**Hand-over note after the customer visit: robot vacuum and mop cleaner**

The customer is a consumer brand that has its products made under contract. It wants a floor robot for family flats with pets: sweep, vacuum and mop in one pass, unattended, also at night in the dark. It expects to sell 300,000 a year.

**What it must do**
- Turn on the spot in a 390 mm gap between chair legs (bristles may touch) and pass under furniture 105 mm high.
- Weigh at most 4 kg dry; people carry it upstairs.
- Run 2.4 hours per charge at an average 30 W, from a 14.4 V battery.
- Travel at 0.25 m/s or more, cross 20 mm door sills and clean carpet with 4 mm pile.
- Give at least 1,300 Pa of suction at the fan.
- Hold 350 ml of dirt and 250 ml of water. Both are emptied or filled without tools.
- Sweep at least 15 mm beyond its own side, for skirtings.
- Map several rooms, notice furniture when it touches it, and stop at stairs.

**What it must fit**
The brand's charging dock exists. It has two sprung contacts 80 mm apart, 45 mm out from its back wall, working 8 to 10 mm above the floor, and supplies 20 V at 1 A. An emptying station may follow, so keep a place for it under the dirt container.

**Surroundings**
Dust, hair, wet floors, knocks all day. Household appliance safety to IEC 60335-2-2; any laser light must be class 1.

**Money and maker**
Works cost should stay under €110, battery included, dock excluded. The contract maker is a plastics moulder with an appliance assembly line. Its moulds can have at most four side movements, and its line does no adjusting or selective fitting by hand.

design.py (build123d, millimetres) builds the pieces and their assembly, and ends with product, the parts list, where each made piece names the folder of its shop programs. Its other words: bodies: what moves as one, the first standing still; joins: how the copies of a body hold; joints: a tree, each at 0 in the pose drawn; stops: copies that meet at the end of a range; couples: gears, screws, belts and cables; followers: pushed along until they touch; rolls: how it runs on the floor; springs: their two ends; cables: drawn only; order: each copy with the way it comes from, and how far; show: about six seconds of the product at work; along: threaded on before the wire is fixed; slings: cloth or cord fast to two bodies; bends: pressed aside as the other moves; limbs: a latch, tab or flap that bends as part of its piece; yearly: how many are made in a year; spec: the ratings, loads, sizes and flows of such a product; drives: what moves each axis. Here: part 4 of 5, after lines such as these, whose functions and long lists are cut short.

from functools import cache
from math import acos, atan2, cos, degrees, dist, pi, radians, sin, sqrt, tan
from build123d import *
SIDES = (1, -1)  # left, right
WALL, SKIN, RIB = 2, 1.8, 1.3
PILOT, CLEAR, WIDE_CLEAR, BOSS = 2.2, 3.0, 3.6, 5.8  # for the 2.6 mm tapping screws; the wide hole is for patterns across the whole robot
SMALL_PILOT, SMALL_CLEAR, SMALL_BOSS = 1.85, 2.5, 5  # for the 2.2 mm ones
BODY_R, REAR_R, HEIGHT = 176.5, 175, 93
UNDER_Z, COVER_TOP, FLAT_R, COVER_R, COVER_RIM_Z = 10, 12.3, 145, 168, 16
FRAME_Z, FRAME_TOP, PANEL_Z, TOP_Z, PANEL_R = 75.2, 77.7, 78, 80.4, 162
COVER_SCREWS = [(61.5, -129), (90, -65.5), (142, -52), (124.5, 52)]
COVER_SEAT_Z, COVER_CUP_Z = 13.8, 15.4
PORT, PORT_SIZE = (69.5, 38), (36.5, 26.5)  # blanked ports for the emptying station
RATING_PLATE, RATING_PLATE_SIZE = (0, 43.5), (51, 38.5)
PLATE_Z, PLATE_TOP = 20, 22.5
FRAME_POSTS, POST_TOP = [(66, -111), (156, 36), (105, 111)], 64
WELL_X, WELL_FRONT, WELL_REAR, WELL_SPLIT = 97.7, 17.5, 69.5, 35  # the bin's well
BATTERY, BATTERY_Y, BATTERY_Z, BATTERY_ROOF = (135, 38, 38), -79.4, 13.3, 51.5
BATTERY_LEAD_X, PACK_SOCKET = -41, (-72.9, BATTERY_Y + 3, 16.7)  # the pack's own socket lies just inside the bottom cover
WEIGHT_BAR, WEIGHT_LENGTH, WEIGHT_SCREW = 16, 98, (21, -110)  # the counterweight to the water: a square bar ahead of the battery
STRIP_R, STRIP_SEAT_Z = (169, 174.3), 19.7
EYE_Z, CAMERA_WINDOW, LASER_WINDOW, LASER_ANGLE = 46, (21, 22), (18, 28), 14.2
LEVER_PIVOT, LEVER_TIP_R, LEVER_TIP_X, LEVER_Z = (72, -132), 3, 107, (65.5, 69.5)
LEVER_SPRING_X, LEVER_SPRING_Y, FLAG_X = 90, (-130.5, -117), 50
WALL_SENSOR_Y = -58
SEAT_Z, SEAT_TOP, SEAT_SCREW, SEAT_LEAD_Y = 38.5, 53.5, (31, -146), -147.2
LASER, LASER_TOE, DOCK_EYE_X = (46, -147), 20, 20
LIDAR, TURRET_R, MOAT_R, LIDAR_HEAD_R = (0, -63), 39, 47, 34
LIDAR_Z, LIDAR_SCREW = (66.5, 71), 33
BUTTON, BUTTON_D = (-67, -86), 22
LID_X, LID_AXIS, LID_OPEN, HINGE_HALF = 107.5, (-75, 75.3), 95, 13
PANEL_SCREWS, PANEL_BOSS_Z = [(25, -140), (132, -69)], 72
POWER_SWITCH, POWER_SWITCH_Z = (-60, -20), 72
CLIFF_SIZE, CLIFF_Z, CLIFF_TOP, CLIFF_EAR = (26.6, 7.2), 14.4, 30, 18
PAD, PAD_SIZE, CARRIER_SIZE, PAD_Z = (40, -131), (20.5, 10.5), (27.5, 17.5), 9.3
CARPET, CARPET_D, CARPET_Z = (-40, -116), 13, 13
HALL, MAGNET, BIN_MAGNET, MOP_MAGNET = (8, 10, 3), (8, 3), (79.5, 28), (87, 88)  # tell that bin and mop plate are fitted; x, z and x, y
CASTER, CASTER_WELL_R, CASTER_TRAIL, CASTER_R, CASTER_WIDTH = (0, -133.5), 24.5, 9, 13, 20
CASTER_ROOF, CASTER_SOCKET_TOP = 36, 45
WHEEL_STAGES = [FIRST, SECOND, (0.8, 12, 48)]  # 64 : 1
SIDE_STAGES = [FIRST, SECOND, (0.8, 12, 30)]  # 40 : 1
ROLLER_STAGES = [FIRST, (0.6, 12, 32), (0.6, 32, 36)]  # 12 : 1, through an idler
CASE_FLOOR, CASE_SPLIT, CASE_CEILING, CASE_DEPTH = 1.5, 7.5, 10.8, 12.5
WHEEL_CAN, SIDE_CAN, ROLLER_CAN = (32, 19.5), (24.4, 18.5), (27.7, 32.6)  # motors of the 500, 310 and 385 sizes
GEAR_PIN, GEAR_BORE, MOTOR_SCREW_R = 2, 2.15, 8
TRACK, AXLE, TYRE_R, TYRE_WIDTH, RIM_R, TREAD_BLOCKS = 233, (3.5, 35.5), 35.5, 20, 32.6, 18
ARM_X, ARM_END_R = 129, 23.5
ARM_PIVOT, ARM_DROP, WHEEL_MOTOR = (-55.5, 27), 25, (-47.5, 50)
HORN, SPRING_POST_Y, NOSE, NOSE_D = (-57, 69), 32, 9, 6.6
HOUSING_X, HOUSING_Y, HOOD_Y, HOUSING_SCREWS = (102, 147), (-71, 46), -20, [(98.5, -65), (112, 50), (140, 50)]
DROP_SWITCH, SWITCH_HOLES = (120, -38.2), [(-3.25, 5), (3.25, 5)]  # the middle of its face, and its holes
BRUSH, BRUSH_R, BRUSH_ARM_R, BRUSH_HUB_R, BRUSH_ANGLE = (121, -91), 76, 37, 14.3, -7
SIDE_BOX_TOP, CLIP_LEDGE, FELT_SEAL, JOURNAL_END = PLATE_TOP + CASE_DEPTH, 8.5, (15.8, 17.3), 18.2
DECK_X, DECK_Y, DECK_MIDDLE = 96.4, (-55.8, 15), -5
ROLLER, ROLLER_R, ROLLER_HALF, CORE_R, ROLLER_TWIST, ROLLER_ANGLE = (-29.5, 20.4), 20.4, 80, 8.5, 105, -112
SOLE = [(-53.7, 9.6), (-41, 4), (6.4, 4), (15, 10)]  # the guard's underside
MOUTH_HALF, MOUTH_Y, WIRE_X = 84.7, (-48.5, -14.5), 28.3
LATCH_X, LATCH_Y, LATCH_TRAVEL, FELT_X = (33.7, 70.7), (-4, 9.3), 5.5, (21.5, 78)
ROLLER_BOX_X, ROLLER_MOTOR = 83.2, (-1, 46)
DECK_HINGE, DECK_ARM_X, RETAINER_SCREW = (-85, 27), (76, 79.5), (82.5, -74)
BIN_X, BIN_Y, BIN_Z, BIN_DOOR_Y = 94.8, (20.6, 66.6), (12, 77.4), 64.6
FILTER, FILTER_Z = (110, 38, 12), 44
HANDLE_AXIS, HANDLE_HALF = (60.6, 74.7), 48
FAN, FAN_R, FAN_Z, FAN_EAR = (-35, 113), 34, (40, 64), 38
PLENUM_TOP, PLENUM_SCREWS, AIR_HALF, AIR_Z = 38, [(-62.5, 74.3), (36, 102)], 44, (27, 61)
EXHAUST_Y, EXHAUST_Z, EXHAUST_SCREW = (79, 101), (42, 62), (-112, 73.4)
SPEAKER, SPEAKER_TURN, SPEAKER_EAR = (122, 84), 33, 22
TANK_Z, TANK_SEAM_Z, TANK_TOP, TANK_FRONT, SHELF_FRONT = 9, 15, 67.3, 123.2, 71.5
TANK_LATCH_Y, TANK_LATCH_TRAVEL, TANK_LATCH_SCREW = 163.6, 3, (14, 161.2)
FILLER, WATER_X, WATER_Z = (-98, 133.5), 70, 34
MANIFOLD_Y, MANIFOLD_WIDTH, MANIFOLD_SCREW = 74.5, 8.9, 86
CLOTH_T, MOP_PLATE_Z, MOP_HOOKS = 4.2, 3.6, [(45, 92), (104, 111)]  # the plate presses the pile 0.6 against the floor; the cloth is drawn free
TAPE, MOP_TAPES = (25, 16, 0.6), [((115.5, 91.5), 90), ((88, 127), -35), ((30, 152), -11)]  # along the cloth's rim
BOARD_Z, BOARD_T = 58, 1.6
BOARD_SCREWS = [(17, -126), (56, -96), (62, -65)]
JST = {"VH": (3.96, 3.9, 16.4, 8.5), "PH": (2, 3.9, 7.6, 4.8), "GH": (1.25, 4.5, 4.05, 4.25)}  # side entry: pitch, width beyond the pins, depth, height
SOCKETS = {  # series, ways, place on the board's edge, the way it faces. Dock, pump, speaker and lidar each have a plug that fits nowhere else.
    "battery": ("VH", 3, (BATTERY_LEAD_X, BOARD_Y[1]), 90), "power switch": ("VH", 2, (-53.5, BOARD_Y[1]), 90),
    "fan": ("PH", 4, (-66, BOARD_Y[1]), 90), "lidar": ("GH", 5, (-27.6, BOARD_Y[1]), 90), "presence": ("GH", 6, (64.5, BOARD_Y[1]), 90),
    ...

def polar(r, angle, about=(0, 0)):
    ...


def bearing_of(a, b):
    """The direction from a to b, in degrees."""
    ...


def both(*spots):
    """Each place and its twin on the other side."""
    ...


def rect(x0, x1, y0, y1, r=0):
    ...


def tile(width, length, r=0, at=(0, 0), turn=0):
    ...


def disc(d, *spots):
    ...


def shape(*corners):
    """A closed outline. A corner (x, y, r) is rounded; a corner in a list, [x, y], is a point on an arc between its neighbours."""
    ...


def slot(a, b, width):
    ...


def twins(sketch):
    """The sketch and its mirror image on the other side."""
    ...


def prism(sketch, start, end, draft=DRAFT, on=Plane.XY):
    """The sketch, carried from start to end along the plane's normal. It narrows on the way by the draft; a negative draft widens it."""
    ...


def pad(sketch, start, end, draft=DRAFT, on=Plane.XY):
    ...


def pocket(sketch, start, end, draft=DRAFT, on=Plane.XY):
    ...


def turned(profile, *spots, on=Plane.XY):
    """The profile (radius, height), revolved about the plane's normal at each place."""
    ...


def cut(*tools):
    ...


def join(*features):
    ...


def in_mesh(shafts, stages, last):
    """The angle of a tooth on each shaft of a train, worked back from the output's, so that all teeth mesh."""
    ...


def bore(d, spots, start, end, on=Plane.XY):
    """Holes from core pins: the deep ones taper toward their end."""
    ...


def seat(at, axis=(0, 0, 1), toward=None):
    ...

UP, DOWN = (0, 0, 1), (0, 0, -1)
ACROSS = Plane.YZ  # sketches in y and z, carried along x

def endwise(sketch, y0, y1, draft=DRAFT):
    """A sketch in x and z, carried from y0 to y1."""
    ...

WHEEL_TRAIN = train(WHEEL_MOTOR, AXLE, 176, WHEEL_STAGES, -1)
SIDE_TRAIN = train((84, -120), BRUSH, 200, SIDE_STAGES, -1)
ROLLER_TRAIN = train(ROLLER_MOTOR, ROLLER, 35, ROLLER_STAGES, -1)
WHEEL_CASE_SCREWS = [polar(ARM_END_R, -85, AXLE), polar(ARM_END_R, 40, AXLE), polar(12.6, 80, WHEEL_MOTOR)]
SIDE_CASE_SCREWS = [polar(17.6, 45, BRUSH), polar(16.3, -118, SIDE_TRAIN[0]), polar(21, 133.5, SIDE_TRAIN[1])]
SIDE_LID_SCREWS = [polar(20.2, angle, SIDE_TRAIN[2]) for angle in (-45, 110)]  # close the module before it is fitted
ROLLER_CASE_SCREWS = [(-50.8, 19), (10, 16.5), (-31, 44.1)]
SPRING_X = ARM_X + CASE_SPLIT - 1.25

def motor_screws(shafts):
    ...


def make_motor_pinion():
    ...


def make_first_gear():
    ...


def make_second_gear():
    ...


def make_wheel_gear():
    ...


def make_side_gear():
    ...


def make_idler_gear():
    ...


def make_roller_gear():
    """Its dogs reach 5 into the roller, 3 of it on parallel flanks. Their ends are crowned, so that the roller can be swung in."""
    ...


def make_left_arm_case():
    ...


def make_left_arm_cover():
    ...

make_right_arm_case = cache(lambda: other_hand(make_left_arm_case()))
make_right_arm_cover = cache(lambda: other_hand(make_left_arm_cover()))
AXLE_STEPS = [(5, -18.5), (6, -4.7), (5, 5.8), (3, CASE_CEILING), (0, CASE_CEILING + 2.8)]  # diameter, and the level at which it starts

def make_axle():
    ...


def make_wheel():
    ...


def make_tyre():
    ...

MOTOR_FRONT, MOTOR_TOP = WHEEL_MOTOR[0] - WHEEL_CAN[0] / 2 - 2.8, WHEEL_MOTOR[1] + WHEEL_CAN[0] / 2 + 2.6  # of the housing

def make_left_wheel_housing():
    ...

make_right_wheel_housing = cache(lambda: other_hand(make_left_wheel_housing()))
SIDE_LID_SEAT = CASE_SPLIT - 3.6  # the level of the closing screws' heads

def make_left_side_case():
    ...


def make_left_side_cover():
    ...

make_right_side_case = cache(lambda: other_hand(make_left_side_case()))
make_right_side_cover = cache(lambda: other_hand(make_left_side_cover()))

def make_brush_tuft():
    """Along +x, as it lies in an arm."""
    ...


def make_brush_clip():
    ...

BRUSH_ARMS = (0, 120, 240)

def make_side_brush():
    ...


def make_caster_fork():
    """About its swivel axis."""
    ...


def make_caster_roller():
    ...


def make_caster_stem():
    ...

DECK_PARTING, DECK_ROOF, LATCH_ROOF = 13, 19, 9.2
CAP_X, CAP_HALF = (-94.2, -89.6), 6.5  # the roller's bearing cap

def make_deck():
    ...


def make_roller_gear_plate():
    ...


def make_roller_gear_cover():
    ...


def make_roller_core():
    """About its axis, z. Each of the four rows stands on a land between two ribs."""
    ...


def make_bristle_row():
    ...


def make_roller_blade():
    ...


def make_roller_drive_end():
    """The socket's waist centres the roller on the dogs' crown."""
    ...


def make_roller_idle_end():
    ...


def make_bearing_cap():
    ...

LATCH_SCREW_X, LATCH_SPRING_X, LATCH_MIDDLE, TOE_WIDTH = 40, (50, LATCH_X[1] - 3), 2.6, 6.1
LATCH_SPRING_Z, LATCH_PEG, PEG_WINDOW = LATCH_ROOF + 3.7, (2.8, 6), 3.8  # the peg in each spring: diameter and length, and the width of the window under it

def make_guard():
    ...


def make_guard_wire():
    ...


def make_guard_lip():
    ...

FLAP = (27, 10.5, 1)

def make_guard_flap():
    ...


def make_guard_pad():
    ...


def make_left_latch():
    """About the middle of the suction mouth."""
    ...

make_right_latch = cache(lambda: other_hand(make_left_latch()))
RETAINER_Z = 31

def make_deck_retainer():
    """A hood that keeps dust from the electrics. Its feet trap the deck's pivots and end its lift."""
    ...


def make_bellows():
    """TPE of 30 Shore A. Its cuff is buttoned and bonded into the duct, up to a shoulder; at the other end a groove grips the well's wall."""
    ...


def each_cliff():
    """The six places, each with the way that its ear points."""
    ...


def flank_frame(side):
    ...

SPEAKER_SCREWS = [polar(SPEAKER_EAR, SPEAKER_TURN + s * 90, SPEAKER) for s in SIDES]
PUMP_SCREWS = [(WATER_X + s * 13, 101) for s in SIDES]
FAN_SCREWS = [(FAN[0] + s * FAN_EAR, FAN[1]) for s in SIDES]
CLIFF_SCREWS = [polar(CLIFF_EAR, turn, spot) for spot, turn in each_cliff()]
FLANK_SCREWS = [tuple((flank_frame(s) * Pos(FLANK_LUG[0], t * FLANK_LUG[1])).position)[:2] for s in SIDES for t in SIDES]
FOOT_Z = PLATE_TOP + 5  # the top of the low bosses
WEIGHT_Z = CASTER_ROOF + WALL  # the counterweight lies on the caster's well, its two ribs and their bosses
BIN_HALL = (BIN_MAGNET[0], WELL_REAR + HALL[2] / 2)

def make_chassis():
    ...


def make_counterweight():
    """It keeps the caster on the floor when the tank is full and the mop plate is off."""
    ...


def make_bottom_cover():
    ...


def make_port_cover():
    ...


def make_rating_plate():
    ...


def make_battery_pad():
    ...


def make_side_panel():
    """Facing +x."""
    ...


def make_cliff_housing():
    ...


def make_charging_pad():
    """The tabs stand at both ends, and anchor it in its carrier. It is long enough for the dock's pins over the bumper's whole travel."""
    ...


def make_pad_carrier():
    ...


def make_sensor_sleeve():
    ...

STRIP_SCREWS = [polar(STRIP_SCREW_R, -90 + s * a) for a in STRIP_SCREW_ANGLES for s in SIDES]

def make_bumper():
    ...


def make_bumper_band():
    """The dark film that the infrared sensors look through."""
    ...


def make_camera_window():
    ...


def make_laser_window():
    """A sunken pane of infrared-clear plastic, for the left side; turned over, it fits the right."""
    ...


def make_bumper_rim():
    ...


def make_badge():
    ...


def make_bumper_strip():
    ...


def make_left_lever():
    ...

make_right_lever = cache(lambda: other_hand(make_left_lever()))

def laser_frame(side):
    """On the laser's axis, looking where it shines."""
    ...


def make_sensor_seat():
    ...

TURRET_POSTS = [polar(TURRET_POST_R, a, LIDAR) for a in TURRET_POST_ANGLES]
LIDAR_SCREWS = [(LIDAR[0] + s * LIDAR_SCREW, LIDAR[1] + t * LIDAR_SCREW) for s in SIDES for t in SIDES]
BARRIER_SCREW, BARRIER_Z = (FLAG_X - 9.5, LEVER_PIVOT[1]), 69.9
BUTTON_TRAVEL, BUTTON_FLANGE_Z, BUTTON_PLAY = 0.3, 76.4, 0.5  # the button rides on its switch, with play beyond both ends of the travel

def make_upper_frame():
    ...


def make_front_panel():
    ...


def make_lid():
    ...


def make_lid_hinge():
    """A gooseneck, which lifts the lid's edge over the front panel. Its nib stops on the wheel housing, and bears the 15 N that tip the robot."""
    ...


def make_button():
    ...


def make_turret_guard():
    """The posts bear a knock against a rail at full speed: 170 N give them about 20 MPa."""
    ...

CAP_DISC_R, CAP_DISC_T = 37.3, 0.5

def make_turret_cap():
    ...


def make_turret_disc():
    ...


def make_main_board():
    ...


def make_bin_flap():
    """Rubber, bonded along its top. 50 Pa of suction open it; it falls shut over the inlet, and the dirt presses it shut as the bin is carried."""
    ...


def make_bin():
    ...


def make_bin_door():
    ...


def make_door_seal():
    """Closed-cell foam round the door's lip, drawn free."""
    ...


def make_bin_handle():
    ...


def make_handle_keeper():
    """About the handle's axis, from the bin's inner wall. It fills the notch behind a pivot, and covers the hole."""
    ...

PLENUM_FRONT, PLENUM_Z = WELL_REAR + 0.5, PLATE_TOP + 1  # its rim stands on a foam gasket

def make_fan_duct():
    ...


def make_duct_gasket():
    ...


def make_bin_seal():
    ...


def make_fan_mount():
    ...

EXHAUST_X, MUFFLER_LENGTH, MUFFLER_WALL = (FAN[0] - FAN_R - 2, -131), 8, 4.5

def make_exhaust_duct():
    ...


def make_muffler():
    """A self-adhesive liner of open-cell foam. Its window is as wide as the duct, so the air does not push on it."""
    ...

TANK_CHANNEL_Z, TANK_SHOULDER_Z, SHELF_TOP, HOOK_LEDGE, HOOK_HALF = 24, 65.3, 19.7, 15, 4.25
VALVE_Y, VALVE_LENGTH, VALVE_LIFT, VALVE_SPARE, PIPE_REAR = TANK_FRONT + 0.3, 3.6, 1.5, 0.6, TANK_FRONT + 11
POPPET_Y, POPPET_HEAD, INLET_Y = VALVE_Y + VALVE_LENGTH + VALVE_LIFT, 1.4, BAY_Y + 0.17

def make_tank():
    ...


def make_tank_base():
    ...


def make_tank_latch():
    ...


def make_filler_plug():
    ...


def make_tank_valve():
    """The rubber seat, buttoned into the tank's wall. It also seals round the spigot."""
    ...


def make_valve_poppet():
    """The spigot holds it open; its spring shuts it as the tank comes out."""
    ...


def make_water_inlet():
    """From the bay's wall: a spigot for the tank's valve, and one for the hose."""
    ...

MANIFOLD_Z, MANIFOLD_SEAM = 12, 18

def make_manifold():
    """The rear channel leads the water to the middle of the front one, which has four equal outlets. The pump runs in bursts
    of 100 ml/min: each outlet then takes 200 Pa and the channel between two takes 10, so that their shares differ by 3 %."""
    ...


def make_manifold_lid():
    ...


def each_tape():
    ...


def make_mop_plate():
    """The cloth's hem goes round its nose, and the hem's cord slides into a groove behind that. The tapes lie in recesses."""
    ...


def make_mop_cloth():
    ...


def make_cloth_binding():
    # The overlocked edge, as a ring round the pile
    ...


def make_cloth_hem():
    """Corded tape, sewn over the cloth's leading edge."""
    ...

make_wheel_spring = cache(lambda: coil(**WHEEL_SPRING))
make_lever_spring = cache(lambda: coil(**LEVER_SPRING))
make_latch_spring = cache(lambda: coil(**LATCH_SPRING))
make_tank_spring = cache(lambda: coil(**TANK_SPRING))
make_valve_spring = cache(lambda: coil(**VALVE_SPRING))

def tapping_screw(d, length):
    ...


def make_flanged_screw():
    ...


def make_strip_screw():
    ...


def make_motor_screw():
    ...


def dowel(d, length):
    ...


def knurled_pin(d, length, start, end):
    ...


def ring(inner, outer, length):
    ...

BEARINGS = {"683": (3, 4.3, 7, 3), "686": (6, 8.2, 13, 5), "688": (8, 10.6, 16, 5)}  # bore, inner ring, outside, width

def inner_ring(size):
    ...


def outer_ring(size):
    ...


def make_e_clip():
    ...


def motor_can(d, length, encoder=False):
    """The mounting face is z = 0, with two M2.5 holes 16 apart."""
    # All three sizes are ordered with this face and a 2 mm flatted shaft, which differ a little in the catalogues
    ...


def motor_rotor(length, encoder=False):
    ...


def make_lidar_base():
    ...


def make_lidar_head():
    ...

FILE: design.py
@cache
def make_fan_housing():
    (low, high), (y0, y1), (z0, z1) = FAN_Z, [y - FAN[1] for y in EXHAUST_Y], EXHAUST_Z
    outlet = lambda i: rect(y0 + i, y1 - i, z0 + i, z1 - i, 2 - i)
    with BuildPart() as housing:
        join(turned(shape((0, low), (FAN_R, low, 3), (FAN_R, high, 3), (20, high), (19, high + 5), (0, high + 5))),
             prism(outlet(0.01), 0, -FAN_R - 8, 0, ACROSS),
             prism(slot((-FAN_EAR, 0), (FAN_EAR, 0), 7), low + 4, low + 6, 0))
        cut(prism(disc(2 * FAN_R - 3), low + 1.5, high - 1.5, 0), bore(32, [(0, 0)], low, low + 1.5),
            prism(outlet(1.4), -5, -FAN_R - 8, 0, ACROSS), prism(disc(4.1), high - 2, high + 3, 0),
            bore(CLEAR, both((FAN_EAR, 0)), low, low + 6))
    return housing.part


@cache
def make_fan_impeller():
    low, high = FAN_Z
    with BuildPart() as impeller:
        join(prism(disc(56), high - 4, high - 2.5, 0), prism(disc(4), high - 4, high + 2.9, 0), prism(disc(16), high - 4, high - 12, 15),
             *[prism(Rot(0, 0, 40 * k) * shape((15, 0), [20, 7], (21.5, 17), (20.5, 17), [19, 7.3], (14.3, 0.7)), high - 4, low + 3, 0) for k in range(9)])
    return impeller.part


@cache
def make_battery():
    """Eight 18650 cells in a shrink sleeve."""
    with BuildPart() as pack:
        pad(tile(*BATTERY[1:], 9.2, (0, BATTERY[2] / 2)), -BATTERY[0] / 2, BATTERY[0] / 2, 0, ACROSS)
        fillet(pack.edges().filter_by(lambda e: abs(e.center().X) > BATTERY[0] / 2 - 0.1), 1.5)
        x, y, z = PACK_SOCKET[0], PACK_SOCKET[1] - BATTERY_Y, PACK_SOCKET[2] - BATTERY_Z
        pad(rect(x - 4.9, 2 - BATTERY[0] / 2, y - 11, y), z - 2.9, z + 2.9, 0)  # keyed socket with its plug
    return pack.part


PUMP_Y, HOSE_BEND = (89, 110), 8


@cache
def make_pump():
    with BuildPart() as pump:
        join(endwise(disc(17, (0, WATER_Z)), *PUMP_Y, 0), endwise(disc(3.6, (0, WATER_Z)), PUMP_Y[0] - 5, PUMP_Y[1] + 4.5, 0),
             prism(slot(*[(x - WATER_X, y) for x, y in PUMP_SCREWS], 7), FOOT_Z, FOOT_Z + WALL, 0))
        cut(endwise(disc(2, (0, WATER_Z)), 80, 135, 0), bore(CLEAR, [(x - WATER_X, y) for x, y in PUMP_SCREWS], FOOT_Z, FOOT_Z + WALL))
    return pump.part


@cache
def make_hose():
    with BuildPart() as hose:
        with BuildLine(ACROSS) as line:
            FilletPolyline((PUMP_Y[0] - 1, WATER_Z), (MANIFOLD_Y, WATER_Z), (MANIFOLD_Y, PLATE_TOP + 0.3), radius=HOSE_BEND - 1)
        sweep(Plane((0, PUMP_Y[0] - 1, WATER_Z), z_dir=(0, -1, 0)) * (disc(5) - disc(3)), line.wire())
    return hose.part


@cache
def make_speaker():
    """In its box, sounding toward +x."""
    with BuildPart() as speaker:
        join(prism(tile(16, 36, 2), PLATE_TOP + 0.5, 58, 0), prism(slot((0, -SPEAKER_EAR), (0, SPEAKER_EAR), 7), FOOT_Z, FOOT_Z + WALL, 0))
        cut(turned(shape((0, 6), (5, 5), (13, 7.5), (14, 8), (0, 8)), (0, 42), on=ACROSS),
            bore(CLEAR, [(0, s * SPEAKER_EAR) for s in SIDES], FOOT_Z, FOOT_Z + WALL))
    return speaker.part


@cache
def make_cliff_sensor():
    with BuildPart() as sensor:
        join(prism(tile(CLIFF_SIZE[0] - 2.2, CLIFF_SIZE[1] - 2.2, 0.5), CLIFF_TOP - 3, CLIFF_TOP - 7, 0),
             prism(disc(4, *both((7, 0))), CLIFF_TOP - 7, CLIFF_Z + 2.7, 0), prism(tile(8, 3.6), CLIFF_TOP - 3, CLIFF_TOP + 1, 0))
    return sensor.part


@cache
def make_carpet_sensor():
    with BuildPart() as sensor:
        join(turned(shape((0, CARPET_Z), (5, CARPET_Z, 0.5), (5, PLATE_Z - 1), (2, PLATE_Z - 1), (2, PLATE_TOP), (0, PLATE_TOP))))
    return sensor.part


@cache
def make_camera():
    with BuildPart() as camera:
        join(endwise(tile(18, SEAT_TOP - SEAT_Z - 2 * SKIN), -152.7, -160.1, 0), endwise(disc(8), -160.1, -165, 0))
        cut(endwise(disc(5), -165, -164.4, 0))
    return camera.part


@cache
def make_dock_receiver():
    with BuildPart() as receiver:
        join(endwise(tile(8, SEAT_TOP - SEAT_Z - 2 * SKIN), -152.7, -160.1, 0), endwise(disc(5), -160.1, -163, 0))
    return receiver.part


@cache
def make_laser():
    with BuildPart() as laser:
        join(turned(shape((0, -12), (2.5, -12), (2.5, -8), (3.5, -8), (3.5, 8), (2.5, 8), (2.5, 12), (1.5, 12), (1.5, 11.4), (0, 11.4))))
    return laser.part


@cache
def make_wall_sensor():
    with BuildPart() as sensor:
        pad(disc(7.92), 0, 5.2, 0)
    return sensor.part


@cache
def make_light_barrier():
    """About its slot."""
    ear = BARRIER_SCREW[0] - FLAG_X
    with BuildPart() as barrier:
        join(prism(tile(11, 5), BARRIER_Z, FRAME_Z, 0), prism(slot((ear, 0), (-4, 0), 5), BARRIER_Z, BARRIER_Z + 1.5, 0))
        cut(prism(tile(3.2, 6), BARRIER_Z, FRAME_Z - 1.8, 0), bore(SMALL_CLEAR, [(ear, 0)], BARRIER_Z, BARRIER_Z + 1.5))
    return barrier.part


@cache
def make_drop_switch():
    with BuildPart() as switch:
        join(prism(tile(5.8, 12.8), 0, 6.5, 0), *[prism(tile(0.9, 0.5, 0, (0, 5.1 * k)), 6.5, 9.5, 0) for k in (-1, 0, 1)])
        pocket(disc(2, *SWITCH_HOLES), -3, 3, 0, ACROSS)
    return switch.part


@cache
def make_drop_lever():
    with BuildPart() as lever:
        pad(shape((-5, 0), (-3.5, 0), (10.6, -4.2), (10.5, -4.5), (-3.6, -0.3), (-5, -0.3)), -1.5, 1.5, 0, ACROSS)
    return lever.part


@cache
def make_start_switch():
    with BuildPart() as switch:
        pad(tile(6, 6), 0, 3.5, 0)
        pocket(disc(3.6), 3.5, 2.2, 0)
    return switch.part


@cache
def make_start_stem():
    with BuildPart() as stem:
        pad(disc(3.5), 2.2 + BUTTON_TRAVEL, 5, 0)
    return stem.part


@cache
def make_power_switch():
    with BuildPart() as switch:
        join(endwise(twins(shape((7.5, -11), (9.2, -11), (10.1, -1.5), (9.3, -1.5), (8.6, -9), (7.5, -9))), -2.5, 2.5, 0))  # snap wings
        join(prism(tile(16, 12.7), -11, 0, 0), prism(tile(19, 12.7), -1.2, 0, 0), prism(tile(21, 15), 0, 2, 0),
             prism(twins(tile(0.8, 4.8, 0, (3.5, 0))), -11, -17.1, 0), endwise(shape((-8.3, 2), (8.3, 2), (8.3, 5.09), (-8.3, 3.08)), -5, 5, 0))
    return switch.part


PLUG_OUT, PLUG_Z = 1.5, 2.4


@cache
def plugged_socket(series, ways):
    """A side-entry socket with its keyed plug, facing +x from the board's edge."""
    pitch, beyond, depth, height = JST[series]
    half = (pitch * (ways - 1) + beyond) / 2
    with BuildPart() as socket:
        join(prism(rect(-depth, 0, -half, half), 0, height, 0), prism(rect(0, PLUG_OUT, 0.8 - half, half - 0.8), 0.6, height - 0.6, 0))
        pocket(rect(-3, 0, -0.6, 0.6), height, height - 0.5, 0)  # key slot
    return socket.part


@cache
def make_filter():
    """Mesh, foam and pleated paper in one frame."""
    w, h, deep = FILTER
    pleats = [(-w / 2 + 2 + k * (w - 4) / 34, 1 + (deep - 2.6) * (k % 2)) for k in range(35)]
    with BuildPart() as cartridge:
        join(endwise(tile(w - 0.1, h - 0.1, 0.6) - tile(w - 4, h - 4), 0, deep, 0),
             prism(shape(*pleats, *[(x, y + 1) for x, y in pleats[::-1]]), -h / 2 + 2, h / 2 - 2, 0))
    return cartridge.part


@cache
def make_tape():
    with BuildPart() as tape:
        pad(tile(*TAPE[:2]), 0, TAPE[2], 0)
    return tape.part


@cache
def make_magnet():
    with BuildPart() as magnet:
        pad(disc(MAGNET[0]), 0, MAGNET[1], 0)
    return magnet.part


@cache
def make_hall_switch():
    with BuildPart() as switch:
        pad(tile(*HALL[:2], 0.5), 0, HALL[2], 0)
    return switch.part


# ---------------------------------------------------------------- where the pieces go

def gearbox(origin, u, v, w):
    """Seats a piece at a place, a level and an angle in a gear box."""
    u, v, w = Vector(u), Vector(v), Vector(w)
    return lambda spot, level=0, turn=0: seat(Vector(origin) + u * spot[0] + v * spot[1] + w * level, w, u * cos(radians(turn)) + v * sin(radians(turn)))


WHEEL_BOXES = [gearbox((s * ARM_X, 0, 0), (0, 1, 0), UP, (s, 0, 0)) for s in SIDES]
SIDE_BOXES = [gearbox((0, 0, SIDE_BOX_TOP), (s, 0, 0), (0, 1, 0), DOWN) for s in SIDES]
DECK_BOX = gearbox((ROLLER_BOX_X, 0, 0), (0, 1, 0), UP, (1, 0, 0))

TRAINS = [*[(box, WHEEL_TRAIN, WHEEL_STAGES, 0) for box in WHEEL_BOXES], *[(box, SIDE_TRAIN, SIDE_STAGES, BRUSH_ANGLE) for box in SIDE_BOXES],
          (DECK_BOX, ROLLER_TRAIN, ROLLER_STAGES, ROLLER_ANGLE)]
SHAFTS = [[box(spot, 0, angle) for spot, angle in zip(shafts, in_mesh(shafts, stages, last))] for box, shafts, stages, last in TRAINS]  # motor, first, second, output
MOTORS = [box(shafts[0], 0, bearing_of(*shafts[:2])) for box, shafts, *_ in TRAINS]
BRUSHES = [Pos(s * BRUSH[0], BRUSH[1]) * Rot(0, 0, 90 - s * (90 - BRUSH_ANGLE)) for s in SIDES]
ROLLER_SEAT, IDLE_SEAT = (seat((DECK_MIDDLE, *ROLLER), (s, 0, 0), (0, *polar(1, ROLLER_ANGLE))) for s in SIDES)
DROP_SEATS = [seat((s * DROP_SWITCH[0], DROP_SWITCH[1], MOTOR_TOP + 2.9), (0, 1, 0), (0, 0, s)) for s in SIDES]
CAP_SEAT = seat((CAP_X[0], *ROLLER), (1, 0, 0), UP)
CASTER_AXLE = (CASTER[0], CASTER[1] + CASTER_TRAIL, CASTER_R)
GUARD_SLOPE = bearing_of(*SOLE[:2])
FLAP_PLACE = polar(FLAP[1] / 2 + 2.7, GUARD_SLOPE, SOLE[0])
LEVER_MIDDLE = sum(LEVER_Z) / 2
TANK_SPRING_Y, WALL_SENSOR_X, BOARD_TOP = TANK_LATCH_Y + 4.4, -164, BOARD_Z + BOARD_T


def sockets(series, ways):
    return [Pos(*spot, BOARD_TOP) * Rot(0, 0, turn) for *kind, spot, turn in SOCKETS.values() if kind == [series, ways]]


def from_above(z, *spots):
    return [Pos(*spot, z) for spot in spots]


def from_below(z, *spots):
    return [seat((*spot, z), DOWN) for spot in spots]


FOOT_SCREWS = [*from_above(FOOT_Z + WALL, *PUMP_SCREWS, *PLENUM_SCREWS, *SPEAKER_SCREWS),
               *from_above(FAN_Z[0] + 6, *FAN_SCREWS), *from_above(EXHAUST_Z[0], EXHAUST_SCREW)]

if __name__ == "__main__":
    screw, short_screw, long_screw = tapping_screw(2.6, 8), tapping_screw(2.2, 6.5), tapping_screw(2.2, 8)
    assembly = Compound(children=[
        Pos() * make_chassis(),  # Chassis-1
        Pos() * make_bottom_cover(),  # Bottom cover-1
        *[place * screw for place in from_below(COVER_SEAT_Z, *both(*COVER_SCREWS))],  # Cover screw
        *[place * make_port_cover() for place in from_above(UNDER_Z, *both(PORT))],  # Port cover
        Pos(*RATING_PLATE, UNDER_Z) * make_rating_plate(),  # Rating plate-1
        *[flank_frame(s) * make_side_panel() for s in SIDES],  # Side panel
        *[place * screw for place in from_above(FOOT_Z + WALL, *FLANK_SCREWS)],  # Side panel screw
        Pos(0, BATTERY_Y, BATTERY_Z) * make_battery(),  # Battery-1
        *[place * make_battery_pad() for place in from_above(COVER_TOP, *both((BATTERY[0] / 3, BATTERY_Y)))],  # Battery pad
        Pos(0, WEIGHT_SCREW[1], WEIGHT_Z) * make_counterweight(),  # Counterweight-1
        *[place * tapping_screw(2.6, 22) for place in from_above(WEIGHT_Z + WEIGHT_BAR, *both(WEIGHT_SCREW))],  # Counterweight screw

        *[shafts[0] * make_motor_pinion() for shafts in SHAFTS],  # Motor pinion
        *[shafts[1] * make_first_gear() for shafts in SHAFTS],  # First gear
        *[shafts[2] * make_second_gear() for shafts in SHAFTS[:4]],  # Second gear
        *[place * dowel(GEAR_PIN, 12) for shafts in SHAFTS for place in shafts[1:3]],  # Gear pin
        *[box(spot, CASE_FLOOR) * make_motor_screw() for box, shafts, *_ in TRAINS for spot in motor_screws(shafts)],  # Motor screw, thread lock

        Pos() * make_left_wheel_housing(),  # Left wheel housing-1
        Pos() * make_right_wheel_housing(),  # Right wheel housing-1
        *[place * screw for place in from_above(PLATE_TOP + WALL, *both(*HOUSING_SCREWS))],  # Housing screw
        Pos() * make_left_arm_case(),  # Left arm case-1
        Pos() * make_right_arm_case(),  # Right arm case-1
        Pos() * make_left_arm_cover(),  # Left arm cover-1
        Pos() * make_right_arm_cover(),  # Right arm cover-1
        *[box(spot, CASE_DEPTH) * tapping_screw(2.2, 9.5) for box in WHEEL_BOXES for spot in WHEEL_CASE_SCREWS],  # Arm screw
        *[box(ARM_PIVOT, HOUSING_X[0] - ARM_X) * dowel(4, 45) for box in WHEEL_BOXES],  # Arm pivot
        *[place * motor_can(*WHEEL_CAN, True) for place in MOTORS[:2]],  # Wheel motor
        *[shafts[0] * motor_rotor(WHEEL_CAN[1], True) for shafts in SHAFTS[:2]],  # Wheel rotor
        *[shafts[3] * make_wheel_gear() for shafts in SHAFTS[:2]],  # Wheel gear
        *[box(AXLE) * make_axle() for box in WHEEL_BOXES],  # Axle
        *[box(AXLE, AXLE_STEPS[1][1]) * outer_ring("686") for box in WHEEL_BOXES],  # Wheel bearing
        *[box(AXLE, AXLE_STEPS[1][1]) * inner_ring("686") for box in WHEEL_BOXES],  # Wheel bearing inner ring
        *[place * outer_ring("683") for place in (*[box(AXLE, CASE_CEILING) for box in WHEEL_BOXES], CAP_SEAT * Pos(0, 0, 1.6))],  # End bearing
        *[place * inner_ring("683") for place in (*[box(AXLE, CASE_CEILING) for box in WHEEL_BOXES], CAP_SEAT * Pos(0, 0, 1.6))],  # End bearing inner ring
        *[box(AXLE, TRACK / 2 - ARM_X) * make_wheel() for box in WHEEL_BOXES],  # Wheel
        *[box(AXLE, TRACK / 2 - ARM_X) * make_tyre() for box in WHEEL_BOXES],  # Tyre
        *[seat((s * SPRING_X, HORN[0] + 1.5, HORN[1]), (0, 1, 0)) * make_wheel_spring() for s in SIDES],  # Wheel spring
        *[place * make_drop_switch() for place in DROP_SEATS],  # Drop switch
        *[place * make_drop_lever() for place in DROP_SEATS],  # Drop switch lever

        Pos(*CASTER) * make_caster_fork(),  # Caster fork-1
        Pos(*CASTER) * make_caster_stem(),  # Caster stem-1
        Pos(*CASTER, CASTER_SOCKET_TOP + 0.2) * make_e_clip(),  # Caster clip-1
        seat(CASTER_AXLE, (1, 0, 0)) * make_caster_roller(),  # Caster roller-1
        seat(CASTER_AXLE, (1, 0, 0)) * Pos(0, 0, -14) * knurled_pin(3, 28, 24, 28),  # Caster axle-1

        Pos() * make_left_side_case(),  # Left brush case-1
        Pos() * make_right_side_case(),  # Right brush case-1
        Pos() * make_left_side_cover(),  # Left brush cover-1
        Pos() * make_right_side_cover(),  # Right brush cover-1
        *[place * tapping_screw(2.2, 9.5) for place in from_above(SIDE_BOX_TOP - CASE_SPLIT + WALL, *both(*SIDE_CASE_SCREWS))],  # Brush case screw
        *[place * long_screw for place in from_above(SIDE_BOX_TOP - SIDE_LID_SEAT, *both(*SIDE_LID_SCREWS))],  # Brush cover screw
        *[place * motor_can(*SIDE_CAN) for place in MOTORS[2:4]],  # Brush motor
        *[shafts[0] * motor_rotor(SIDE_CAN[1]) for shafts in SHAFTS[2:4]],  # Brush rotor
        *[shafts[3] * make_side_gear() for shafts in SHAFTS[2:4]],  # Brush gear
        *[box(BRUSH, FELT_SEAL[0]) * ring(10, 14, 1.5) for box in SIDE_BOXES],  # Felt seal
        *[place * make_side_brush() for place in BRUSHES],  # Side brush
        *[place * Rot(0, 0, arm) * make_brush_tuft() for place in BRUSHES for arm in BRUSH_ARMS],  # Brush tuft
        BRUSHES[0] * make_brush_clip(),  # Left brush clip-1
        BRUSHES[1] * make_brush_clip(),  # Right brush clip-1

        Pos() * make_deck(),  # Deck-1
        Pos() * make_bellows(),  # Bellows-1
        Pos() * make_deck_retainer(),  # Deck retainer-1
        *[place * screw for place in from_above(RETAINER_Z + WALL, *both(RETAINER_SCREW))],  # Retainer screw
        Pos() * make_roller_gear_plate(),  # Roller gear plate-1
        Pos() * make_roller_gear_cover(),  # Roller gear cover-1
        *[DECK_BOX(spot, CASE_SPLIT + WALL) * tapping_screw(2.6, 16) for spot in ROLLER_CASE_SCREWS],  # Gear cover screw
        MOTORS[4] * motor_can(*ROLLER_CAN),  # Roller motor-1
        SHAFTS[4][0] * motor_rotor(ROLLER_CAN[1]),  # Roller rotor-1
        SHAFTS[4][2] * make_idler_gear(),  # Idler gear-1
        SHAFTS[4][3] * make_roller_gear(),  # Roller gear-1
        DECK_BOX(ROLLER, -4.3) * outer_ring("688"),  # Roller bearing-1
        DECK_BOX(ROLLER, -4.3) * inner_ring("688"),  # Roller bearing inner ring-1
        ROLLER_SEAT * make_roller_core(),  # Roller core-1
        *[ROLLER_SEAT * Rot(0, 0, row) * make_bristle_row() for row in (0, 180)],  # Bristle row
        *[ROLLER_SEAT * Rot(0, 0, row) * make_roller_blade() for row in (90, 270)],  # Roller blade
        ROLLER_SEAT * make_roller_drive_end(),  # Roller drive end-1
        IDLE_SEAT * make_roller_idle_end(),  # Roller idle end-1
        IDLE_SEAT * Pos(0, 0, ROLLER_HALF - 4.6) * knurled_pin(3, 12, 0, 6),  # Roller pin-1
        CAP_SEAT * make_bearing_cap(),  # Bearing cap-1
        Pos() * make_guard(),  # Guard-1
        *[Pos(DECK_MIDDLE + s * WIRE_X, 0) * make_guard_wire() for s in SIDES],  # Guard wire
        *[Pos(DECK_MIDDLE + 2 * k * WIRE_X, 0) * make_guard_lip() for k in (-1, 0, 1)],  # Guard lip
        *[seat((DECK_MIDDLE + (k - 2.5) * WIRE_X, *FLAP_PLACE), (0, *polar(1, GUARD_SLOPE - 90)), (1, 0, 0)) * make_guard_flap() for k in range(6)],  # Guard flap
        *[Pos(DECK_MIDDLE + s * x, 0, SOLE[1][1] - 0.4) * make_guard_pad() for x in FELT_X for s in SIDES],  # Guard pad
        Pos(DECK_MIDDLE, 0) * make_left_latch(),  # Left latch-1
        Pos(DECK_MIDDLE, 0) * make_right_latch(),  # Right latch-1
        *[seat((DECK_MIDDLE + s * LATCH_SPRING_X[0], LATCH_MIDDLE, LATCH_SPRING_Z), (s, 0, 0)) * make_latch_spring() for s in SIDES],  # Latch spring
        *[Pos(DECK_MIDDLE + s * LATCH_SCREW_X, LATCH_MIDDLE, LATCH_ROOF + 1.75) * make_flanged_screw() for s in SIDES],  # Latch screw

        *[Pos(*spot) * Rot(0, 0, turn) * make_cliff_housing() for spot, turn in each_cliff()],  # Cliff window
        *[Pos(*spot) * Rot(0, 0, turn) * make_cliff_sensor() for spot, turn in each_cliff()],  # Cliff sensor
        *[place * short_screw for place in from_above(CLIFF_TOP, *CLIFF_SCREWS)],  # Cliff screw
        *[Pos(*spot) * make_pad_carrier() for spot in both(PAD)],  # Pad carrier
        *[Pos(x, y - 0.5, PAD_Z) * make_charging_pad() for x, y in both(PAD)],  # Charging pad
        *[place * long_screw for place in from_above(PLATE_TOP, *both(PAD))],  # Carrier screw
        Pos(*CARPET) * make_sensor_sleeve(),  # Sensor sleeve-1
        Pos(*CARPET) * make_carpet_sensor(),  # Carpet sensor-1
        seat((BIN_HALL[0], WELL_REAR, PLATE_TOP + HALL[1] / 2), (0, 1, 0), (1, 0, 0)) * make_hall_switch(),  # Hall switch-1
        Pos(*MOP_MAGNET, PLATE_TOP) * make_hall_switch(),  # Hall switch-2
        *[Pos(0, 0, EYE_Z) * Rot(0, turn, 0) * Pos(0, 0, -EYE_Z) * make_sensor_seat() for turn in (0, 180)],  # Sensor seat
        *[place * tapping_screw(2.6, 22) for place in from_above(SEAT_TOP, *both(SEAT_SCREW))],  # Seat screw
        Pos(0, 0, EYE_Z) * make_camera(),  # Camera-1
        *[Pos(s * DOCK_EYE_X, 0, EYE_Z) * make_dock_receiver() for s in SIDES],  # Dock receiver
        *[laser_frame(s).location * make_laser() for s in SIDES],  # Line laser
        Pos(0, 0, BOARD_Z) * make_main_board(),  # Main board-1
        *[place * short_screw for place in from_above(BOARD_TOP, *both(*BOARD_SCREWS))],  # Board screw
        *[place * plugged_socket("VH", 3) for place in sockets("VH", 3)],  # Battery plug
        *[place * plugged_socket("VH", 2) for place in sockets("VH", 2)],  # Switch plug
        *[place * plugged_socket("PH", 2) for place in sockets("PH", 2)],  # Two-way plug
        *[place * plugged_socket("PH", 3) for place in sockets("PH", 3)],  # Dock plug
        *[place * plugged_socket("PH", 4) for place in sockets("PH", 4)],  # Fan plug
        *[place * plugged_socket("PH", 8) for place in sockets("PH", 8)],  # Wheel plug
        *[place * plugged_socket("GH", 2) for place in sockets("GH", 2)],  # Speaker plug
        *[place * plugged_socket("GH", 3) for place in sockets("GH", 3)],  # Pump plug
        *[place * plugged_socket("GH", 4) for place in sockets("GH", 4)],  # Four-way signal plug
        *[place * plugged_socket("GH", 5) for place in sockets("GH", 5)],  # Lidar plug
        *[place * plugged_socket("GH", 6) for place in sockets("GH", 6)],  # Six-way signal plug
        Pos(*BUTTON, BOARD_TOP) * make_start_switch(),  # Start switch-1
        Pos(*BUTTON, BOARD_TOP) * make_start_stem(),  # Start switch stem-1

        Pos() * make_fan_duct(),  # Fan duct-1
        Pos(0, 0, PLATE_TOP) * make_duct_gasket(),  # Duct gasket-1
        seat((0, PLENUM_FRONT, FILTER_Z), (0, -1, 0), (1, 0, 0)) * make_bin_seal(),  # Bin seal-1
        Pos(*FAN, PLENUM_TOP) * make_fan_mount(),  # Fan mount-1
        Pos(*FAN) * make_fan_housing(),  # Blower-1
        Pos(*FAN) * make_fan_impeller(),  # Blower impeller-1
        Pos() * make_exhaust_duct(),  # Exhaust duct-1
        seat((EXHAUST_X[1], sum(EXHAUST_Y) / 2, sum(EXHAUST_Z) / 2), (1, 0, 0), (0, 1, 0)) * make_muffler(),  # Muffler-1
        Pos(*SPEAKER) * Rot(0, 0, SPEAKER_TURN) * make_speaker(),  # Speaker-1
        Pos(WATER_X, 0) * make_pump(),  # Pump-1
        Pos(WATER_X, 0) * make_hose(),  # Outlet hose-1
        seat((WATER_X, PUMP_Y[1] + 0.5, WATER_Z), (0, 1, 0)) * ring(3, 5, 9.2),  # Inlet hose-1
        seat((WATER_X, INLET_Y, WATER_Z), (0, 1, 0)) * make_water_inlet(),  # Water inlet-1
        *[place * screw for place in FOOT_SCREWS],  # Foot screw
        Pos(0, MANIFOLD_Y) * make_manifold(),  # Manifold-1
        Pos(0, MANIFOLD_Y) * make_manifold_lid(),  # Manifold lid-1
        *[place * screw for place in from_below(MANIFOLD_SEAM, *both((MANIFOLD_SCREW, MANIFOLD_Y)))],  # Manifold screw

        Pos() * make_upper_frame(),  # Upper frame-1
        *[place * screw for place in from_below(POST_TOP - WALL, *both(*FRAME_POSTS))],  # Frame screw
        Pos() * make_front_panel(),  # Front panel-1
        *[place * short_screw for place in from_below(PANEL_BOSS_Z - 1.5, *both(*PANEL_SCREWS))],  # Panel screw
        Pos() * make_lid(),  # Lid-1
        *[Pos(s * LID_X, 0) * make_lid_hinge() for s in SIDES],  # Lid hinge
        Pos(*BUTTON) * make_button(),  # Button-1
        Pos(*POWER_SWITCH, POWER_SWITCH_Z) * make_power_switch(),  # Power switch-1
        Pos(*LIDAR) * make_lidar_base(),  # Lidar-1
        Pos(*LIDAR) * make_lidar_head(),  # Lidar head-1
        *[place * short_screw for place in from_below(LIDAR_Z[1] - 1.5, *LIDAR_SCREWS)],  # Lidar screw
        Pos() * make_turret_guard(),  # Turret guard-1
        *[place * long_screw for place in from_below(FRAME_Z, *TURRET_POSTS)],  # Turret screw
        Pos(*LIDAR) * make_turret_cap(),  # Turret cap-1
        Pos(*LIDAR, HEIGHT - CAP_DISC_T) * make_turret_disc(),  # Turret disc-1
        Pos() * make_left_lever(),  # Left bumper lever-1
        Pos() * make_right_lever(),  # Right bumper lever-1
        *[place * make_flanged_screw() for place in from_below(LEVER_Z[0] - 0.2, *both(LEVER_PIVOT))],  # Lever screw
        *[seat((s * LEVER_SPRING_X, LEVER_SPRING_Y[0], LEVER_MIDDLE), (0, 1, 0)) * make_lever_spring() for s in SIDES],  # Lever spring
        *[Pos(s * FLAG_X, LEVER_PIVOT[1]) * Rot(0, 0, 90 - 90 * s) * make_light_barrier() for s in SIDES],  # Light barrier
        *[place * short_screw for place in from_below(BARRIER_Z, *both(BARRIER_SCREW))],  # Barrier screw

        Pos() * make_bumper(),  # Bumper-1
        Pos() * make_bumper_rim(),  # Bumper rim-1
        Pos() * make_bumper_band(),  # Bumper band-1
        Pos() * make_camera_window(),  # Camera window-1
        *[Pos(0, 0, EYE_Z) * Rot(0, turn, 0) * Pos(0, 0, -EYE_Z) * make_laser_window() for turn in (0, 180)],  # Laser window
        Pos(0, 0, FRAME_TOP - 0.4) * make_badge(),  # Badge-1
        seat((WALL_SENSOR_X, WALL_SENSOR_Y, EYE_Z), (1, 0, 0)) * make_wall_sensor(),  # Wall sensor-1
        Pos() * make_bumper_strip(),  # Bumper strip-1
        *[place * make_strip_screw() for place in from_below(STRIP_SEAT_Z, *STRIP_SCREWS)],  # Strip screw

        Pos() * make_bin(),  # Bin-1
        Pos() * make_bin_door(),  # Bin door-1
        Pos() * make_bin_flap(),  # Bin flap-1
        seat((0, BIN_DOOR_Y, 0), (0, -1, 0), (1, 0, 0)) * make_door_seal(),  # Door seal-1
        seat((BIN_MAGNET[0], BIN_Y[1] - MAGNET[1] - 0.1, BIN_MAGNET[1]), (0, 1, 0)) * make_magnet(),  # Magnet-1
        Pos() * make_bin_handle(),  # Bin handle-1
        *[Pos(s * (HANDLE_HALF + 0.3 + SKIN), *HANDLE_AXIS) * Rot(0, 90 - 90 * s, 0) * make_handle_keeper() for s in SIDES],  # Handle keeper
        Pos(0, BIN_DOOR_Y - FILTER[2], FILTER_Z) * make_filter(),  # Filter-1

        Pos() * make_tank(),  # Tank-1
        Pos() * make_tank_base(),  # Tank base-1
        Pos() * make_tank_latch(),  # Tank latch-1
        Pos(0, TANK_SPRING_Y, TANK_CHANNEL_Z) * make_tank_spring(),  # Tank latch spring-1
        Pos(*TANK_LATCH_SCREW, TANK_SHOULDER_Z) * make_flanged_screw(),  # Tank latch screw-1
        Pos(*FILLER, TANK_TOP) * make_filler_plug(),  # Filler plug-1
        seat((WATER_X, VALVE_Y, WATER_Z), (0, 1, 0)) * make_tank_valve(),  # Tank valve-1
        seat((WATER_X, POPPET_Y, WATER_Z), (0, 1, 0)) * make_valve_poppet(),  # Valve poppet-1

        seat((WATER_X, POPPET_Y + POPPET_HEAD, WATER_Z), (0, 1, 0)) * make_valve_spring(),  # Valve spring-1
        Pos() * make_mop_plate(),  # Mop plate-1
        Pos(*MOP_MAGNET, TANK_Z - MAGNET[1] - 0.1) * make_magnet(),  # Magnet-2
        *[Pos(*spot, CLOTH_T + TAPE[2]) * Rot(0, 0, turn) * make_tape() for spot, turn in each_tape()],  # Hook tape
        *[Pos(*spot, CLOTH_T) * Rot(0, 0, turn) * make_tape() for spot, turn in each_tape()],  # Loop tape
        Pos() * make_cloth_hem(),  # Cloth hem-1
        Pos() * make_mop_cloth(),  # Mop cloth-1
        Pos(0, 0, 0.3) * make_cloth_binding(),  # Cloth binding-1
    ])


# ---------------------------------------------------------------- the product

def made(folder, material="ABS", finish="black plastic", **more):
    return {"folder": folder, "material": material, "finish": finish, **more}


def bought(name, finish, material, grams, **more):
    return {"bought": name, "finish": finish, "material": material, "grams": grams, **more}


def screw_for_plastic(d, length, head="pan"):
    thread = {"male": True, "d": d, "pitch": -round(0.45 * d, 1), "from": [0, 0, 0], "to": [0, 0, -length]}
    return bought(f"thread-forming screw for plastics, {head} head, {d} x {length}", "blackened steel",
                  "steel", round(d * d * (length + 4) / 190, 2), threads=[thread])


def motor(name, grams):
    holes = [{"male": False, "d": 2.5, "pitch": 0.45, "from": [0, s * MOTOR_SCREW_R, 0], "to": [0, s * MOTOR_SCREW_R, -3.5]} for s in SIDES]
    return bought(name, "zinc steel", "steel", grams, threads=holes), {"bought": name, "finish": "steel", "material": "steel"}


def bearing(size, grams):
    return [bought(f"ball bearing {size} ZZ, {BEARINGS[size][0]} x {BEARINGS[size][2]} x {BEARINGS[size][3]}", "steel", "steel", round(grams * share, 2))
            for share in (0.7, 0.3)]


def unit(names, parts):
    return dict(zip(names, parts))


def no(name, *numbers):
    """The copies of a piece, by number."""
    return [f"{name}-{k}" for k in numbers]


def run(name, last, first=1):
    return no(name, *range(first, last + 1))


def one(*names):
    return [f"{name}-1" for name in names]


ACETAL, WHITE, GREY, YELLOW, SMOKED = "acetal (POM)", "#f8f9fd plastic", "#8e8f91 plastic", "#f2b01e plastic", "#2a2c31 plastic"
MICROSWITCH, MOTOR_SCREW = "microswitch with leaf lever, 30 V 0.1 A", "Motor screw, thread lock"
PLUGS = {("VH", 3): "Battery plug", ("VH", 2): "Switch plug", ("PH", 2): "Two-way plug", ("PH", 3): "Dock plug", ("PH", 4): "Fan plug", ("PH", 8): "Wheel plug",
         ("GH", 2): "Speaker plug", ("GH", 3): "Pump plug", ("GH", 4): "Four-way signal plug", ("GH", 5): "Lidar plug", ("GH", 6): "Six-way signal plug"}
ALL_PLUGS = [copy for kind, name in PLUGS.items() for copy in run(name, len(sockets(*kind)))]
PIECES = {
    "Chassis": made("chassis", "PC-ABS"), "Bottom cover": made("bottom_cover"), "Port cover": made("port_cover"), "Side panel": made("side_panel"),
    "Rating plate": made("rating_plate", "PC"), "Battery pad": made("battery_pad", "foam", "black foam"),
    "Counterweight": made("counterweight", "mild steel S235", "zinc steel"),
    "Motor pinion": made("motor_pinion", "PA6", WHITE), "First gear": made("first_gear", ACETAL, WHITE), "Second gear": made("second_gear", "PA6", WHITE),
    "Wheel gear": made("wheel_gear", ACETAL, WHITE), "Brush gear": made("side_gear", ACETAL, WHITE),
    "Idler gear": made("idler_gear", "PA6", WHITE), "Roller gear": made("roller_gear", ACETAL, WHITE),
    "Left wheel housing": made("left_wheel_housing"), "Right wheel housing": made("right_wheel_housing"),
    "Left arm case": made("left_arm_case", "PA6-GF30"), "Right arm case": made("right_arm_case", "PA6-GF30"),
    "Left arm cover": made("left_arm_cover", "PA6-GF30"), "Right arm cover": made("right_arm_cover", "PA6-GF30"),
    "Axle": made("axle", "cold-heading steel C10C", "steel"), "Wheel": made("wheel"), "Tyre": made("tyre", "TPE", "#8f908c rubber"),
    "Wheel spring": made("wheel_spring", "stainless steel 304", "stainless steel"),
    "Caster fork": made("caster_fork"), "Caster roller": made("caster_roller", ACETAL, WHITE),
    "Caster stem": made("caster_stem", "cold-heading steel C10C", "zinc steel"),
    "Left brush case": made("left_side_case", "PA6"), "Right brush case": made("right_side_case", "PA6"),
    "Left brush cover": made("left_side_cover", "PA6"), "Right brush cover": made("right_side_cover", "PA6"),
    "Side brush": made("side_brush", "TPE", "black rubber"),
    "Left brush clip": made("brush_clip", ACETAL, "#4d6247 plastic"), "Right brush clip": made("brush_clip", ACETAL, "#6b3a3c plastic"),
    "Deck": made("deck"), "Bellows": made("bellows", "TPE", "black rubber"), "Deck retainer": made("deck_retainer"),
    "Roller gear plate": made("roller_gear_plate", "PA6-GF30"), "Roller gear cover": made("roller_gear_cover", "PA6"),
    "Roller core": made("roller_core", finish=YELLOW), "Roller drive end": made("roller_drive_end", finish=YELLOW),
    "Roller idle end": made("roller_idle_end", finish=YELLOW),
    "Bearing cap": made("bearing_cap"), "Guard": made("guard", finish="#2b2d31 plastic"),
    "Guard wire": made("guard_wire", "stainless steel 304", "stainless steel"),
    "Guard lip": made("guard_lip", "rubber EPDM", "black rubber"), "Guard flap": made("guard_flap", "rubber EPDM", "#38393a rubber"),
    "Guard pad": made("guard_pad", "felt", "#55565a felt"),
    "Left latch": made("left_latch", ACETAL, "#85858f plastic"), "Right latch": made("right_latch", ACETAL, "#85858f plastic"),
    "Latch spring": made("latch_spring", "stainless steel 304", "stainless steel"),
    "Cliff window": made("cliff_housing", "PC", SMOKED), "Pad carrier": made("pad_carrier"), "Charging pad": made("charging_pad", "brass C260", "nickel"),
    "Sensor sleeve": made("sensor_sleeve", "silicone", "black rubber"), "Sensor seat": made("sensor_seat", "PC"),
    "Main board": made("main_board", "FR4", "green"),
    "Fan duct": made("fan_duct"), "Exhaust duct": made("exhaust_duct"), "Bin seal": made("bin_seal", "foam", "black foam"),
    "Duct gasket": made("duct_gasket", "foam", "black foam"), "Fan mount": made("fan_mount", "rubber EPDM", "black rubber"),
    "Muffler": made("muffler", "foam", "black foam"), "Water inlet": made("water_inlet"), "Manifold": made("manifold"), "Manifold lid": made("manifold_lid"),
    "Upper frame": made("upper_frame", finish=WHITE), "Front panel": made("front_panel", finish=WHITE),
    "Lid": made("lid", finish=WHITE), "Lid hinge": made("lid_hinge", "PC-ABS", WHITE),
    "Button": made("button", "PC", WHITE), "Turret guard": made("turret_guard", "PC-ABS"), "Turret cap": made("turret_cap", finish=WHITE),
    "Turret disc": made("turret_disc", "aluminium 5052-H32", "#d2b0a6 paint"), "Badge": made("badge", "aluminium 5052-H32", "#d2b0a6 paint"),
    "Left bumper lever": made("left_lever", ACETAL), "Right bumper lever": made("right_lever", ACETAL),
    "Lever spring": made("lever_spring", "stainless steel 304", "stainless steel"),
    "Bumper": made("bumper"), "Bumper rim": made("bumper_rim", finish=WHITE), "Bumper band": made("bumper_band", "PC", "#101013 plastic"),
    "Camera window": made("camera_window", "PC", SMOKED), "Laser window": made("laser_window", "PC", SMOKED), "Bumper strip": made("bumper_strip"),
    "Bin": made("bin", "PC", "clear"), "Bin door": made("bin_door", finish=GREY), "Bin handle": made("bin_handle", finish=GREY),
    "Handle keeper": made("handle_keeper", "PC", "clear"), "Bin flap": made("bin_flap", "rubber EPDM", "black rubber"),
    "Door seal": made("door_seal", "foam", "black foam"),
    "Tank": made("tank", finish=SMOKED), "Tank base": made("tank_base", finish="#45454d plastic"), "Tank latch": made("tank_latch", ACETAL),
    "Tank latch spring": made("tank_spring", "stainless steel 304", "stainless steel"), "Filler plug": made("filler_plug", "silicone", "#2f9fd0 rubber"),
    "Tank valve": made("tank_valve", "silicone", "white rubber"),
    "Valve poppet": made("valve_poppet", ACETAL, WHITE), "Valve spring": made("valve_spring", "stainless steel 304", "stainless steel"),
    "Mop plate": made("mop_plate", finish=GREY), "Mop cloth": made("mop_cloth", "fabric", "#a9d3ee fabric"),
    "Cloth binding": made("cloth_binding", "fabric", "#2fb0dc fabric"),

    **dict.fromkeys(["Cover screw", "Side panel screw", "Housing screw", "Retainer screw", "Foot screw", "Manifold screw", "Frame screw"],
                    screw_for_plastic(2.6, 8)),
    **dict.fromkeys(["Cliff screw", "Board screw", "Panel screw", "Lidar screw", "Barrier screw"], screw_for_plastic(2.2, 6.5)),
    **dict.fromkeys(["Carrier screw", "Turret screw", "Brush cover screw"], screw_for_plastic(2.2, 8)),
    **dict.fromkeys(["Latch screw", "Lever screw", "Tank latch screw"], screw_for_plastic(2.2, 5, "flanged")),
    **dict.fromkeys(["Arm screw", "Brush case screw"], screw_for_plastic(2.2, 9.5)), "Gear cover screw": screw_for_plastic(2.6, 16),
    **dict.fromkeys(["Seat screw", "Counterweight screw"], screw_for_plastic(2.6, 22)), "Strip screw": screw_for_plastic(2.2, 7, "countersunk"),
    MOTOR_SCREW: {"bought": "ISO7045 M2.5x4"}, "Caster clip": {"bought": "DIN6799 4"},
    "Gear pin": bought("dowel pin ISO 8734 2 x 12", "steel", "steel", 0.3), "Arm pivot": bought("dowel pin ISO 8734 4 x 45", "steel", "steel", 4.4),
    "Caster axle": bought("knurled pin 3 x 28, straight knurl at one end", "steel", "steel", 1.5),
    "Roller pin": bought("knurled pin 3 x 12, straight knurl at one end", "steel", "steel", 0.7),
    **unit(["Wheel bearing", "Wheel bearing inner ring"], bearing("686", 2.7)), **unit(["End bearing", "End bearing inner ring"], bearing("683", 0.45)),
    **unit(["Roller bearing", "Roller bearing inner ring"], bearing("688", 3.8)), "Felt seal": bought("felt ring 10 x 14 x 1.5", "grey felt", "felt", 0.05),
    **unit(["Wheel motor", "Wheel rotor"], motor("DC motor 500 size, 14.4 V 3 W, with Hall encoder", 55)),
    **unit(["Brush motor", "Brush rotor"], motor("DC motor 310 size, 14.4 V 1 W", 30)),
    **unit(["Roller motor", "Roller rotor"], motor("DC motor 385 size, 14.4 V 8 W", 80)),
    **unit(["Blower", "Blower impeller"],
           [bought("brushless blower motor with impeller, 14.4 V 18 W, 1500 Pa", "black plastic", "PBT-GF30", grams) for grams in (145, 25)]),
    **unit(["Lidar", "Lidar head"], [bought("time-of-flight lidar 5 V 1.5 W, with motor", "black plastic", "PC", grams) for grams in (90, 60)]),
    **unit(["Drop switch", "Drop switch lever"],
           [bought(MICROSWITCH, "black plastic", "PA6", 0.6), bought(MICROSWITCH, "steel", "spring steel", 0.06, flexible=True)]),
    **unit(["Start switch", "Start switch stem"], [bought("tactile switch 6 x 6 x 5, 12 V 50 mA", "black plastic", "PA6", grams) for grams in (0.25, 0.05)]),
    "Power switch": bought("rocker switch 21 x 15, 30 V 10 A", "red plastic", "PA6", 4),
    "Battery": bought("lithium-ion battery pack 14.4 V 6.4 Ah, 4S2P 18650, with protection board, thermistor and 3-way 8.5 A socket", "#2b62b8 plastic", "PVC", 400),
    "Pump": bought("diaphragm water pump 5 V 1 W, 100 ml/min", "white plastic", "PP", 14),
    **{name: bought("silicone hose 3 x 5", "white rubber", "silicone", grams, tube=5) for name, grams in (("Inlet hose", 0.15), ("Outlet hose", 0.4))},
    "Speaker": bought("boxed speaker 8 ohm 1 W", "black plastic", "ABS", 22),
    "Cliff sensor": bought("infrared reflex sensor module 3.3 V", "black plastic", "PC", 2),
    "Carpet sensor": bought("ultrasonic sensor module 300 kHz 3.3 V", "aluminium", "aluminium", 2),
    "Wall sensor": bought("infrared distance sensor 3.3 V", "black plastic", "PC", 1),
    "Hall switch": bought("Hall switch module 3.3 V, 3 mT", "black plastic", "PA6", 0.4),
    "Magnet": bought("neodymium magnet 8 x 3, N42, nickel plated", "nickel", "steel", 1.1),
    "Camera": bought("infrared USB camera module 3.3 V", "black plastic", "PC", 4),
    "Line laser": bought("line laser module 850 nm 3.3 V, class 1", "brass", "brass", 5),
    "Dock receiver": bought("infrared receiver module 38 kHz 3.3 V", "black plastic", "PC", 1.5),
    "Light barrier": bought("slotted light barrier 3.3 V", "black plastic", "PC", 1),
    **{name: {"bought": f"JST {series} connector, {ways} ways, side-entry header with plug", "finish": WHITE, "material": "PA6"}
       for (series, ways), name in PLUGS.items()},
    "Filter": bought("pleated filter cartridge 110 x 38 x 12", "white", "paper", 14),
    "Brush tuft": bought("nylon bristle bundle, 0.15 mm filaments", "#58585a plastic", "PA6", 0.2, flexible=True),
    "Bristle row": bought("flexible nylon strip brush, tufts stapled in a 6.4 mm back, 12 mm high", "black plastic", "PA6", 3.5),
    "Roller blade": bought("rubber T-profile 12 x 6.4, web 1.4", "black rubber", "rubber", 4.3),
    "Hook tape": bought("hook tape 25 x 16, self-adhesive", "white", "fabric", 0.12), "Loop tape": bought("loop tape 25 x 16", "white", "fabric", 0.12),
    "Cloth hem": bought("keder tape with 2.4 mm cord, 176 long", "#b5defa fabric", "fabric", 2),
}

HANDS = list(zip((1, 2), SIDES, ("left", "right"), ("Left", "Right")))  # copy number, side, names
X, Y, Z = [1, 0, 0], [0, 1, 0], [0, 0, 1]
DRIVEN = ["left wheel", "right wheel", "left brush", "right brush", "roller"]
CARRIERS = ["left arm", "right arm", "chassis", "chassis", "deck"]
CANS = [*run("Wheel motor", 2), *run("Brush motor", 2), "Roller motor-1"]
ROTORS = [*run("Wheel rotor", 2), *run("Brush rotor", 2), "Roller rotor-1"]
GEARS = list(zip(run("Motor pinion", 5), run("First gear", 5), [*run("Second gear", 4), "Idler gear-1"],
                 [*run("Wheel gear", 2), *run("Brush gear", 2), "Roller gear-1"]))
